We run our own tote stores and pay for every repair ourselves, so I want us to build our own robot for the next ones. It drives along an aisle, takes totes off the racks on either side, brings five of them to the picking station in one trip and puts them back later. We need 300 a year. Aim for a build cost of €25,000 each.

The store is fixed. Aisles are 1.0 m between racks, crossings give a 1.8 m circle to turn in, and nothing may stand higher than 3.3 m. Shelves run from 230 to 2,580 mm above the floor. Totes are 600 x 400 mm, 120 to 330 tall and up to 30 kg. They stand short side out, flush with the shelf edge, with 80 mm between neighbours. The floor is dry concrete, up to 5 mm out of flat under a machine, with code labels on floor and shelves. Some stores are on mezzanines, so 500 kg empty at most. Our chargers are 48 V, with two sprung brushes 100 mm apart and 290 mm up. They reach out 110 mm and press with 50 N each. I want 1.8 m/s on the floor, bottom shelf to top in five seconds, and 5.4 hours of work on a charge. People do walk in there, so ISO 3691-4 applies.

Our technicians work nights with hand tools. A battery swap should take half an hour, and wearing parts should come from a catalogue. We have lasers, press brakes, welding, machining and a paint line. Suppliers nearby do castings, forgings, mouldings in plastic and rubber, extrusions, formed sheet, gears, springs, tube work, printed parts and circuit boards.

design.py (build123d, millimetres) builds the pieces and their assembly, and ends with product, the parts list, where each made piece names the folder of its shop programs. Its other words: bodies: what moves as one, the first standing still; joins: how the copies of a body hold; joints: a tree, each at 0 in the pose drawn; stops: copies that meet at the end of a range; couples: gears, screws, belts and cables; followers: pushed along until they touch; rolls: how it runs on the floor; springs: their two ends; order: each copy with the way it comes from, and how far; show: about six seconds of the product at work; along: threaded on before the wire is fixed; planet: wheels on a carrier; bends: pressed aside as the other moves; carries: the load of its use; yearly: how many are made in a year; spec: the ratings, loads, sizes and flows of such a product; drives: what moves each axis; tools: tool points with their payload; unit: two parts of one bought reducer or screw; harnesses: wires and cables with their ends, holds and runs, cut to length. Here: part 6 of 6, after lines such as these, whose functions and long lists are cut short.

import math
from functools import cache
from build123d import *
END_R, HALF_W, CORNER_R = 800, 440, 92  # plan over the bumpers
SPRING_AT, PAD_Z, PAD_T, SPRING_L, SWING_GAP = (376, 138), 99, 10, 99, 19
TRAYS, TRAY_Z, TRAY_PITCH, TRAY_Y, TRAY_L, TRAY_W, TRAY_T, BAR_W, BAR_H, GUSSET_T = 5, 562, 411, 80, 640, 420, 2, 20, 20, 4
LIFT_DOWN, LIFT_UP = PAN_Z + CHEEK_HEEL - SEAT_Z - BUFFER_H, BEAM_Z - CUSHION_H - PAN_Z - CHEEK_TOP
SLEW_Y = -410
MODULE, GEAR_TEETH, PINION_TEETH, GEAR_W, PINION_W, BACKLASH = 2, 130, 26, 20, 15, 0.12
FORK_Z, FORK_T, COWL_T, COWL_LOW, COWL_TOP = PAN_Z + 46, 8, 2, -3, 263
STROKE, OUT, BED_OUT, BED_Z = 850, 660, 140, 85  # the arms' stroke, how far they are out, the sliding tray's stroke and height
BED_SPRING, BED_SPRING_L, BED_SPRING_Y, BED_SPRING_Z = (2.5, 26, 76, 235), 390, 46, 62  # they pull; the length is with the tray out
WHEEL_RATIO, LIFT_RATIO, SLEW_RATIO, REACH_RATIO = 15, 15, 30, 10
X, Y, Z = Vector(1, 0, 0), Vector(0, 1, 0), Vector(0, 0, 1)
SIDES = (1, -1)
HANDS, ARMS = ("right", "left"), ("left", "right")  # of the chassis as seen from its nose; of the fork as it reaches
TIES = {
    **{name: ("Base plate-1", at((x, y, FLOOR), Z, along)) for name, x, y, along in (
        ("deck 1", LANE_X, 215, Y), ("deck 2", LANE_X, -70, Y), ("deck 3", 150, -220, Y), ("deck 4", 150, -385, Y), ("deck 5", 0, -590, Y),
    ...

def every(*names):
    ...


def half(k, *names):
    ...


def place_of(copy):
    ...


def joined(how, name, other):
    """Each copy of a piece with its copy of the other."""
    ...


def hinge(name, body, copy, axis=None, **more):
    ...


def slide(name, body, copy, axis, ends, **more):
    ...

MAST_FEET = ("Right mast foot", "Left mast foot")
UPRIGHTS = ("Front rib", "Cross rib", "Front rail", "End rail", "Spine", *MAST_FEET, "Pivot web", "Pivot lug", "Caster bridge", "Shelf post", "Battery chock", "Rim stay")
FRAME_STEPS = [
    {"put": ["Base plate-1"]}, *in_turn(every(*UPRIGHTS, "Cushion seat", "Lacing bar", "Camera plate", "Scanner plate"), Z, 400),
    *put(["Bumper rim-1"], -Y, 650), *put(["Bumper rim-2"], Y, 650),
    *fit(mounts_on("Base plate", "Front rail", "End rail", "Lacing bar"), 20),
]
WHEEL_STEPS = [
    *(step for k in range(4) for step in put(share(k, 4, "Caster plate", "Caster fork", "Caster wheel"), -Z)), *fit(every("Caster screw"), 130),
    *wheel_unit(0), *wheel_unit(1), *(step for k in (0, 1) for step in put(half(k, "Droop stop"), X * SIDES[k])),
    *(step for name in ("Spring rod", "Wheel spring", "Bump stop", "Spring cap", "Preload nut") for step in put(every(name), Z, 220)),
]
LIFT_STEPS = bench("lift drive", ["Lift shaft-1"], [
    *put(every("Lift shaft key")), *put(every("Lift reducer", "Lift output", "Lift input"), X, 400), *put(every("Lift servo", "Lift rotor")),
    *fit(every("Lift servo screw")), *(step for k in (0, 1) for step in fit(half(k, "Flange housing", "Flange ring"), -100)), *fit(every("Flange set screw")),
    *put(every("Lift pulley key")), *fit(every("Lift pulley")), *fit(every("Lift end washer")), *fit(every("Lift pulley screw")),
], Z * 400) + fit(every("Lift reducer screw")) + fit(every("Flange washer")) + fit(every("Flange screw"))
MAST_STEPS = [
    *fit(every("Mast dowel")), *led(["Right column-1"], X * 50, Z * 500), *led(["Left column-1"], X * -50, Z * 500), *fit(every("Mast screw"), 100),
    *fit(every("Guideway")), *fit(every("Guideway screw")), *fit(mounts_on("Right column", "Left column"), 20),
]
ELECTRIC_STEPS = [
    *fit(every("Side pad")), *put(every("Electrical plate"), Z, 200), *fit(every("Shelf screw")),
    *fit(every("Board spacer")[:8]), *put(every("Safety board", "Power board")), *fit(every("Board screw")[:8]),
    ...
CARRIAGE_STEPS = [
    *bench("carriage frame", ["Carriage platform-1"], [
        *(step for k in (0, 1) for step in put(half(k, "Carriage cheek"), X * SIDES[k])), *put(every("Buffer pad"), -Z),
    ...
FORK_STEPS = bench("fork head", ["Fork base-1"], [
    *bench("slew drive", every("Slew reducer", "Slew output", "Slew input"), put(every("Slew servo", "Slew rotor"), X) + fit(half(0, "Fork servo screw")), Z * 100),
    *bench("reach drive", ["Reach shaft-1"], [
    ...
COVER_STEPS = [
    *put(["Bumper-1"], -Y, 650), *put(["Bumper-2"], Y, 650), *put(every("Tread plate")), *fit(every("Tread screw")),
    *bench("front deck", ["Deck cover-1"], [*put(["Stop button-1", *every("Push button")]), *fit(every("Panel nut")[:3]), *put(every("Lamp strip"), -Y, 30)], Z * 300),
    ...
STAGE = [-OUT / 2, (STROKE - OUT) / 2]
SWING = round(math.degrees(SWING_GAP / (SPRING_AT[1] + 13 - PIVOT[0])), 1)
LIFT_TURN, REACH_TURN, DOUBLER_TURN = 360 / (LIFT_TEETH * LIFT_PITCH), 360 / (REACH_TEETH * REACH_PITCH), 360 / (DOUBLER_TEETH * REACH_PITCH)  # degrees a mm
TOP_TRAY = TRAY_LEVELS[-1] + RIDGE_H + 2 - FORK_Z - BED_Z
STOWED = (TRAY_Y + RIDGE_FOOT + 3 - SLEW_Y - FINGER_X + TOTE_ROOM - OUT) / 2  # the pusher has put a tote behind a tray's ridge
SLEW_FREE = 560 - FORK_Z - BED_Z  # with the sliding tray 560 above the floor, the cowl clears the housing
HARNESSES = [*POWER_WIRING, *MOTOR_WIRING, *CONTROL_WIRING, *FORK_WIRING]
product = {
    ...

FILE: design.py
    "joins": [
        # MAG fillets on frame, swing arms, carriage and crossbars; TIG on housing, cowl and under the sliding tray.
        *(join for name in UPRIGHTS for join in joined("weld", name, "Base plate")),
        *([foot, other, "weld"] for k, foot in enumerate(every(*MAST_FEET)) for other in (f"Cushion seat-{k + 1}", "Lacing bar-1")),
        *joined("weld", "Spine", "Camera plate"), ["Scanner plate-1", "Caster bridge-3", "weld"],
        *([web, "Front rib-1", "weld"] for web in every("Front rail", "Spine", "Pivot web")), *([web, "Bumper rim-1", "weld"] for web in every("Front rail", "Front rib")),
        *([web, "Cross rib-1", "weld"] for web in every("End rail", "Spine", *MAST_FEET)), *([web, "Bumper rim-2", "weld"] for web in every("End rail", "Cross rib")),
        *joined("weld", "Swing boss", "Swing arm"), *joined("weld", "Spring pad", "Swing arm"), *joined("weld", "Carriage cheek", "Carriage platform"),
        *joined("weld", "Buffer pad", "Carriage cheek"), *joined("weld", "Tray bracket", "Crossbar"), *joined("weld", "Tray bearer", "Sliding tray"), *joined("weld", "Tray rib", "Sliding tray"),
        *joined("weld", "Crossbar gusset", "Crossbar"), *joined("weld", "Spring lug", "Tray rib"), *joined("weld", "Rim stay", "Bumper rim"), *joined("weld", "Housing back", "Housing shell"),
        *joined("weld", "Housing cheek", "Housing front"), *joined("weld", "Housing cheek", "Housing shoulder"),
        ["Cowl recess-1", "Left cowl-1", "weld"], ["Cowl recess-2", "Right cowl-1", "weld"],
        *([panel, f"{hand.title()} shroud-1", "glue"] for k, hand in enumerate(HANDS) for panel in half(k, "Shroud front panel", "Shroud rear panel")),
        *joined("glue", "Bumper", "Bumper rim"), *joined("glue", "Lamp strip", "Deck cover"), *joined("glue", "Bump stop", "Spring cap"),
        *joined("glue", "Droop stop", "Base plate"), *([f"Tie mount-{n}", copy, "glue"] for n, (copy, _) in enumerate(TIES.values(), 1)),
        *joined("press", "Inner pivot bush", "Swing boss"), *joined("press", "Outer pivot bush", "Swing boss"),
        *joined("glue", "Strap pad", "Battery strap"), *([pad, f"End rail-{k + 1}", "glue"] for k in (0, 1) for pad in half(k, "Side pad")),
        *([buffer, post, "glue"] for buffer, post in zip(every("Tray buffer"), every("Shaft post")[1::2])),
        *joined("glue", "Tyre", "Wheel hub"),  # the wheel is bought with its tread bonded on
        *([dowel, foot, "press"] for k, foot in enumerate(every(*MAST_FEET)) for dowel in half(k, "Mast dowel")),
        *joined("press", "Hood nut", "Sensor hood"), *joined("press", "Finger bush", "Finger block"),
        *joined("glue", "Reach bearing outer", "Bearing post"), *joined("press", "Reach bearing inner", "Reach shaft"), *joined("press", "Finger stop pin", "Finger block"),
    ],
    "joints": [
        *(joint for k, hand in enumerate(HANDS) for joint in (
            hinge(f"{hand} swing", "chassis", f"Swing boss-{k + 1}", X, range=[-SWING, SWING]),
            hinge(f"{hand} wheel", f"{hand} swing", f"Wheel hub-{k + 1}", X),
            hinge(f"{hand} wheel rotor", f"{hand} swing", f"Wheel rotor-{k + 1}", X), hinge(f"{hand} lift idler", "chassis", f"Lift idler-{k + 1}", X))),
        *(joint for n in range(1, 5) for joint in (
            hinge(f"caster swivel {n}", "chassis", f"Caster fork-{n}"), hinge(f"caster wheel {n}", f"caster swivel {n}", f"Caster wheel-{n}"))),
        hinge("lift shaft", "chassis", "Lift shaft-1"), hinge("lift rotor", "chassis", "Lift rotor-1"),
        slide("lift", "chassis", "Guide roller-1", Z, [-LIFT_DOWN, LIFT_UP]),
        # Right rack, trays, left rack. The controller lets the fork turn only above the housing; the stop pins stand 5 degrees beyond each end
        hinge("slew", "lift", "Slew hub-1", range=[0, 180], after={"left middle arm": STAGE[0], "lift": SLEW_FREE}),
        hinge("slew pinion", "slew", "Slew pinion-1", Z), hinge("slew rotor", "slew", "Slew rotor-1"),
        hinge("reach shaft", "slew", "Reach shaft-1"), hinge("reach rotor", "slew", "Reach rotor-1"),
        *(joint for k, arm in enumerate(ARMS) for joint in (
            hinge(f"{arm} reach idler", "slew", f"Reach idler-{k + 1}", Y), slide(f"{arm} middle arm", "slew", f"Outer rail-{k + 1}", X, STAGE))),
        *(hinge(f"doubler {k + 1}", f"{ARMS[k // 2]} middle arm", f"Doubler pulley-{k + 1}") for k in range(4)),
        slide("inner arms", "left middle arm", "Inner rail-1", X, STAGE),
        *(hinge(f"{arm} finger", "inner arms", f"Finger-{k + 1}", X * SIDES[k], range=[0, 90]) for k, arm in enumerate(ARMS)),
        slide("sliding tray", "slew", "Linear bush-1", X, [-BED_OUT, 0]),
    ],
    "stops": [
        {"joint": "lift", "at": -LIFT_DOWN, "between": ["Buffer pad-1", "Lower cushion-1"]},
        {"joint": "lift", "at": LIFT_UP, "between": ["Carriage cheek-1", "Upper cushion-1"]},
        *({"joint": "left middle arm", "at": end, "between": ["Connecting plate-1", f"Reach stop-{n}"]} for n, end in enumerate(STAGE, 1)),
        {"joint": "sliding tray", "at": 0, "between": ["Linear bush-2", "Tray buffer-1"]},
        *({"joint": f"{arm} finger", "at": end, "between": half(k, "Finger", "Finger stop pin")} for k, arm in enumerate(ARMS) for end in (0, 90)),
        *({"joint": f"{hand} swing", "at": end, "between": [f"Spring pad-{k + 1}", f"{stop} stop-{k + 1}"]}
          for k, hand in enumerate(HANDS) for end, stop in ((-SWING, "Droop"), (SWING, "Bump"))),
    ],

    "couples": [
        *({"follows": f"{hand} wheel rotor", "drive": f"{hand} wheel", "ratio": WHEEL_RATIO, "between": half(k, "Wheel input", "Wheel flange"), "unit": True}
          for k, hand in enumerate(HANDS)),
        {"follows": "lift shaft", "drive": "lift", "ratio": LIFT_TURN, "between": ["Lift pulley-1", "Belt block-1"], "belt": "Lift belt-1"},
        {"follows": "lift rotor", "drive": "lift shaft", "ratio": LIFT_RATIO, "between": ["Lift input-1", "Lift output-1"], "unit": True},
        *({"follows": f"{hand} lift idler", "drive": "lift shaft", "between": half(k, "Lift idler", "Lift pulley"), "belt": f"Lift belt-{k + 1}"} for k, hand in enumerate(HANDS)),
        {"follows": "slew pinion", "drive": "slew", "ratio": GEAR_TEETH / PINION_TEETH, "between": ["Slew pinion-1", "Slew gear-1"], "planet": True},
        {"follows": "slew rotor", "drive": "slew pinion", "ratio": SLEW_RATIO, "between": ["Slew input-1", "Slew output-1"], "unit": True},
        {"follows": "reach shaft", "drive": "left middle arm", "ratio": REACH_TURN, "between": ["Reach pulley-1", "Reach clamp-1"], "belt": "Reach belt-1"},
        {"follows": "right middle arm", "drive": "reach shaft", "ratio": 1 / REACH_TURN, "between": ["Reach clamp-2", "Reach pulley-2"], "belt": "Reach belt-2"},
        {"follows": "reach rotor", "drive": "reach shaft", "ratio": REACH_RATIO, "between": ["Reach input-1", "Reach output-1"], "unit": True},
        *({"follows": f"{arm} reach idler", "drive": "reach shaft", "between": half(k, "Reach idler", "Reach pulley"), "belt": f"Reach belt-{k + 1}"} for k, arm in enumerate(ARMS)),
        # One run of each doubling belt is gripped by the wall, so its pulleys turn as the middle arm slides, and the other run carries the inner arm.
        *({"follows": f"doubler {2 * k + 1}", "drive": f"{arm} middle arm", "ratio": SIDES[k] * DOUBLER_TURN,
           "between": [f"Doubler pulley-{2 * k + 1}", f"Wall grip-{k + 1}"], "belt": f"Doubler belt-{k + 1}"} for k, arm in enumerate(ARMS)),
        *({"follows": f"doubler {2 * k + 2}", "drive": f"doubler {2 * k + 1}", "between": half(k, "Doubler pulley")[::-1], "belt": f"Doubler belt-{k + 1}"} for k in (0, 1)),
        {"follows": "inner arms", "drive": "doubler 1", "ratio": 1 / DOUBLER_TURN, "between": ["Arm grip-1", "Doubler pulley-1"], "belt": "Doubler belt-1"},
    ],
    "bends": [[f"{chain}-{n}", f"{chain} {end}-{n}"] for chain, n in (("Mast chain", 1), ("Arm chain", 1), ("Arm chain", 2)) for end in ("foot", "head")],
    "followers": [{"joint": "sliding tray", "between": ["Tray rib-1", "Connecting plate-1"], "toward": 1}],
    # 570 N on each swing arm, so 1200 N on its wheel with the unit's weight; the casters carry the rest.
    # The sliding tray is pulled outward with 125 N when out and 238 N when home, against a tote's drag of 88.
    "springs": [
        *({"copy": f"Wheel spring-{k + 1}", "from": [f"{hand} swing", foot := place_of(f"Wheel spring-{k + 1}").origin], "to": ["chassis", foot + Z * SPRING_L]}
          for k, hand in enumerate(HANDS)),
        *({"copy": copy, "from": ["sliding tray", place_of(copy).origin], "to": ["slew", place_of(copy).origin + X * BED_SPRING_L]} for copy in every("Tray spring")),
    ],
    "rolls": {"along": [0, -1, 0], "wheels": [*([f"{hand} wheel", f"Tyre-{k + 1}"] for k, hand in enumerate(HANDS)), *([f"caster wheel {n}", f"Caster wheel-{n}"] for n in range(1, 5))]},
    # Motor torque x ratio x efficiency; on the slides, over the pulley's pitch radius. The controller holds the arms' drive to its rated current; the wheels ramp at 1 m/s2.
    "drives": [
        *({"joint": f"{hand} wheel", "by": half(k, "Wheel servo", "Wheel rotor"), "rated": 34, "peak": 95, "speed": 1032, "brake": True} for k, hand in enumerate(HANDS)),
        {"joint": "lift", "by": ["Lift servo-1", "Lift rotor-1"], "rated": 1550, "peak": 2600, "speed": 850, "brake": True},
        {"joint": "slew", "by": ["Slew servo-1", "Slew rotor-1"], "rated": 80, "peak": 160, "speed": 90, "brake": True},
        {"joint": "left middle arm", "by": ["Reach servo-1", "Reach rotor-1"], "rated": 500, "peak": 900, "speed": 400, "brake": True},
        *({"joint": f"{arm} finger", "by": half(k, "Finger motor", "Finger motor shaft"), "rated": 1.2, "peak": 2, "speed": 300} for k, arm in enumerate(ARMS)),
    ],
    "tools": [{"on": "Sliding tray-1", "at": [BED_OUT, SLEW_Y, FORK_Z + BED_Z], "payload_kg": 30}],
    "carries": [{"on": every("Buffer tray"), "newtons": 1470}, {"on": ["Sliding tray-1"], "newtons": 295}],
    "harnesses": HARNESSES,
    "order": [*FRAME_STEPS, *LIFT_STEPS, *MAST_STEPS, *WHEEL_STEPS, *ELECTRIC_STEPS, *CARRIAGE_STEPS, *FORK_STEPS, *COVER_STEPS],
    "show": [
        {"move": {"left middle arm": STAGE[1]}, "seconds": 0.5}, {"move": {"left finger": 90, "right finger": 90}, "seconds": 0.4},
        {"move": {"left middle arm": STAGE[0]}, "seconds": 1.2}, {"move": {"slew": 90, "lift": TOP_TRAY - 2 * TRAY_PITCH}, "seconds": 1.6},
        {"move": {"left middle arm": STOWED, "left finger": 0, "right finger": 0}, "seconds": 1.1}, {"move": {"left middle arm": STAGE[0]}, "seconds": 1.1},
        {"move": {"roll": 600}, "seconds": 1.2},
    ],
    "spec": {"grams": 415000, "size": [None, 2 * END_R, None], "volts": 48, "watts": 350, "run_hours": 5.4,
             "work": [{"drive": "lift", "by": "motor", "out": "lift", "travel": LIFT_DOWN + LIFT_UP, "newtons": 295, "rated": 1550}]},
}
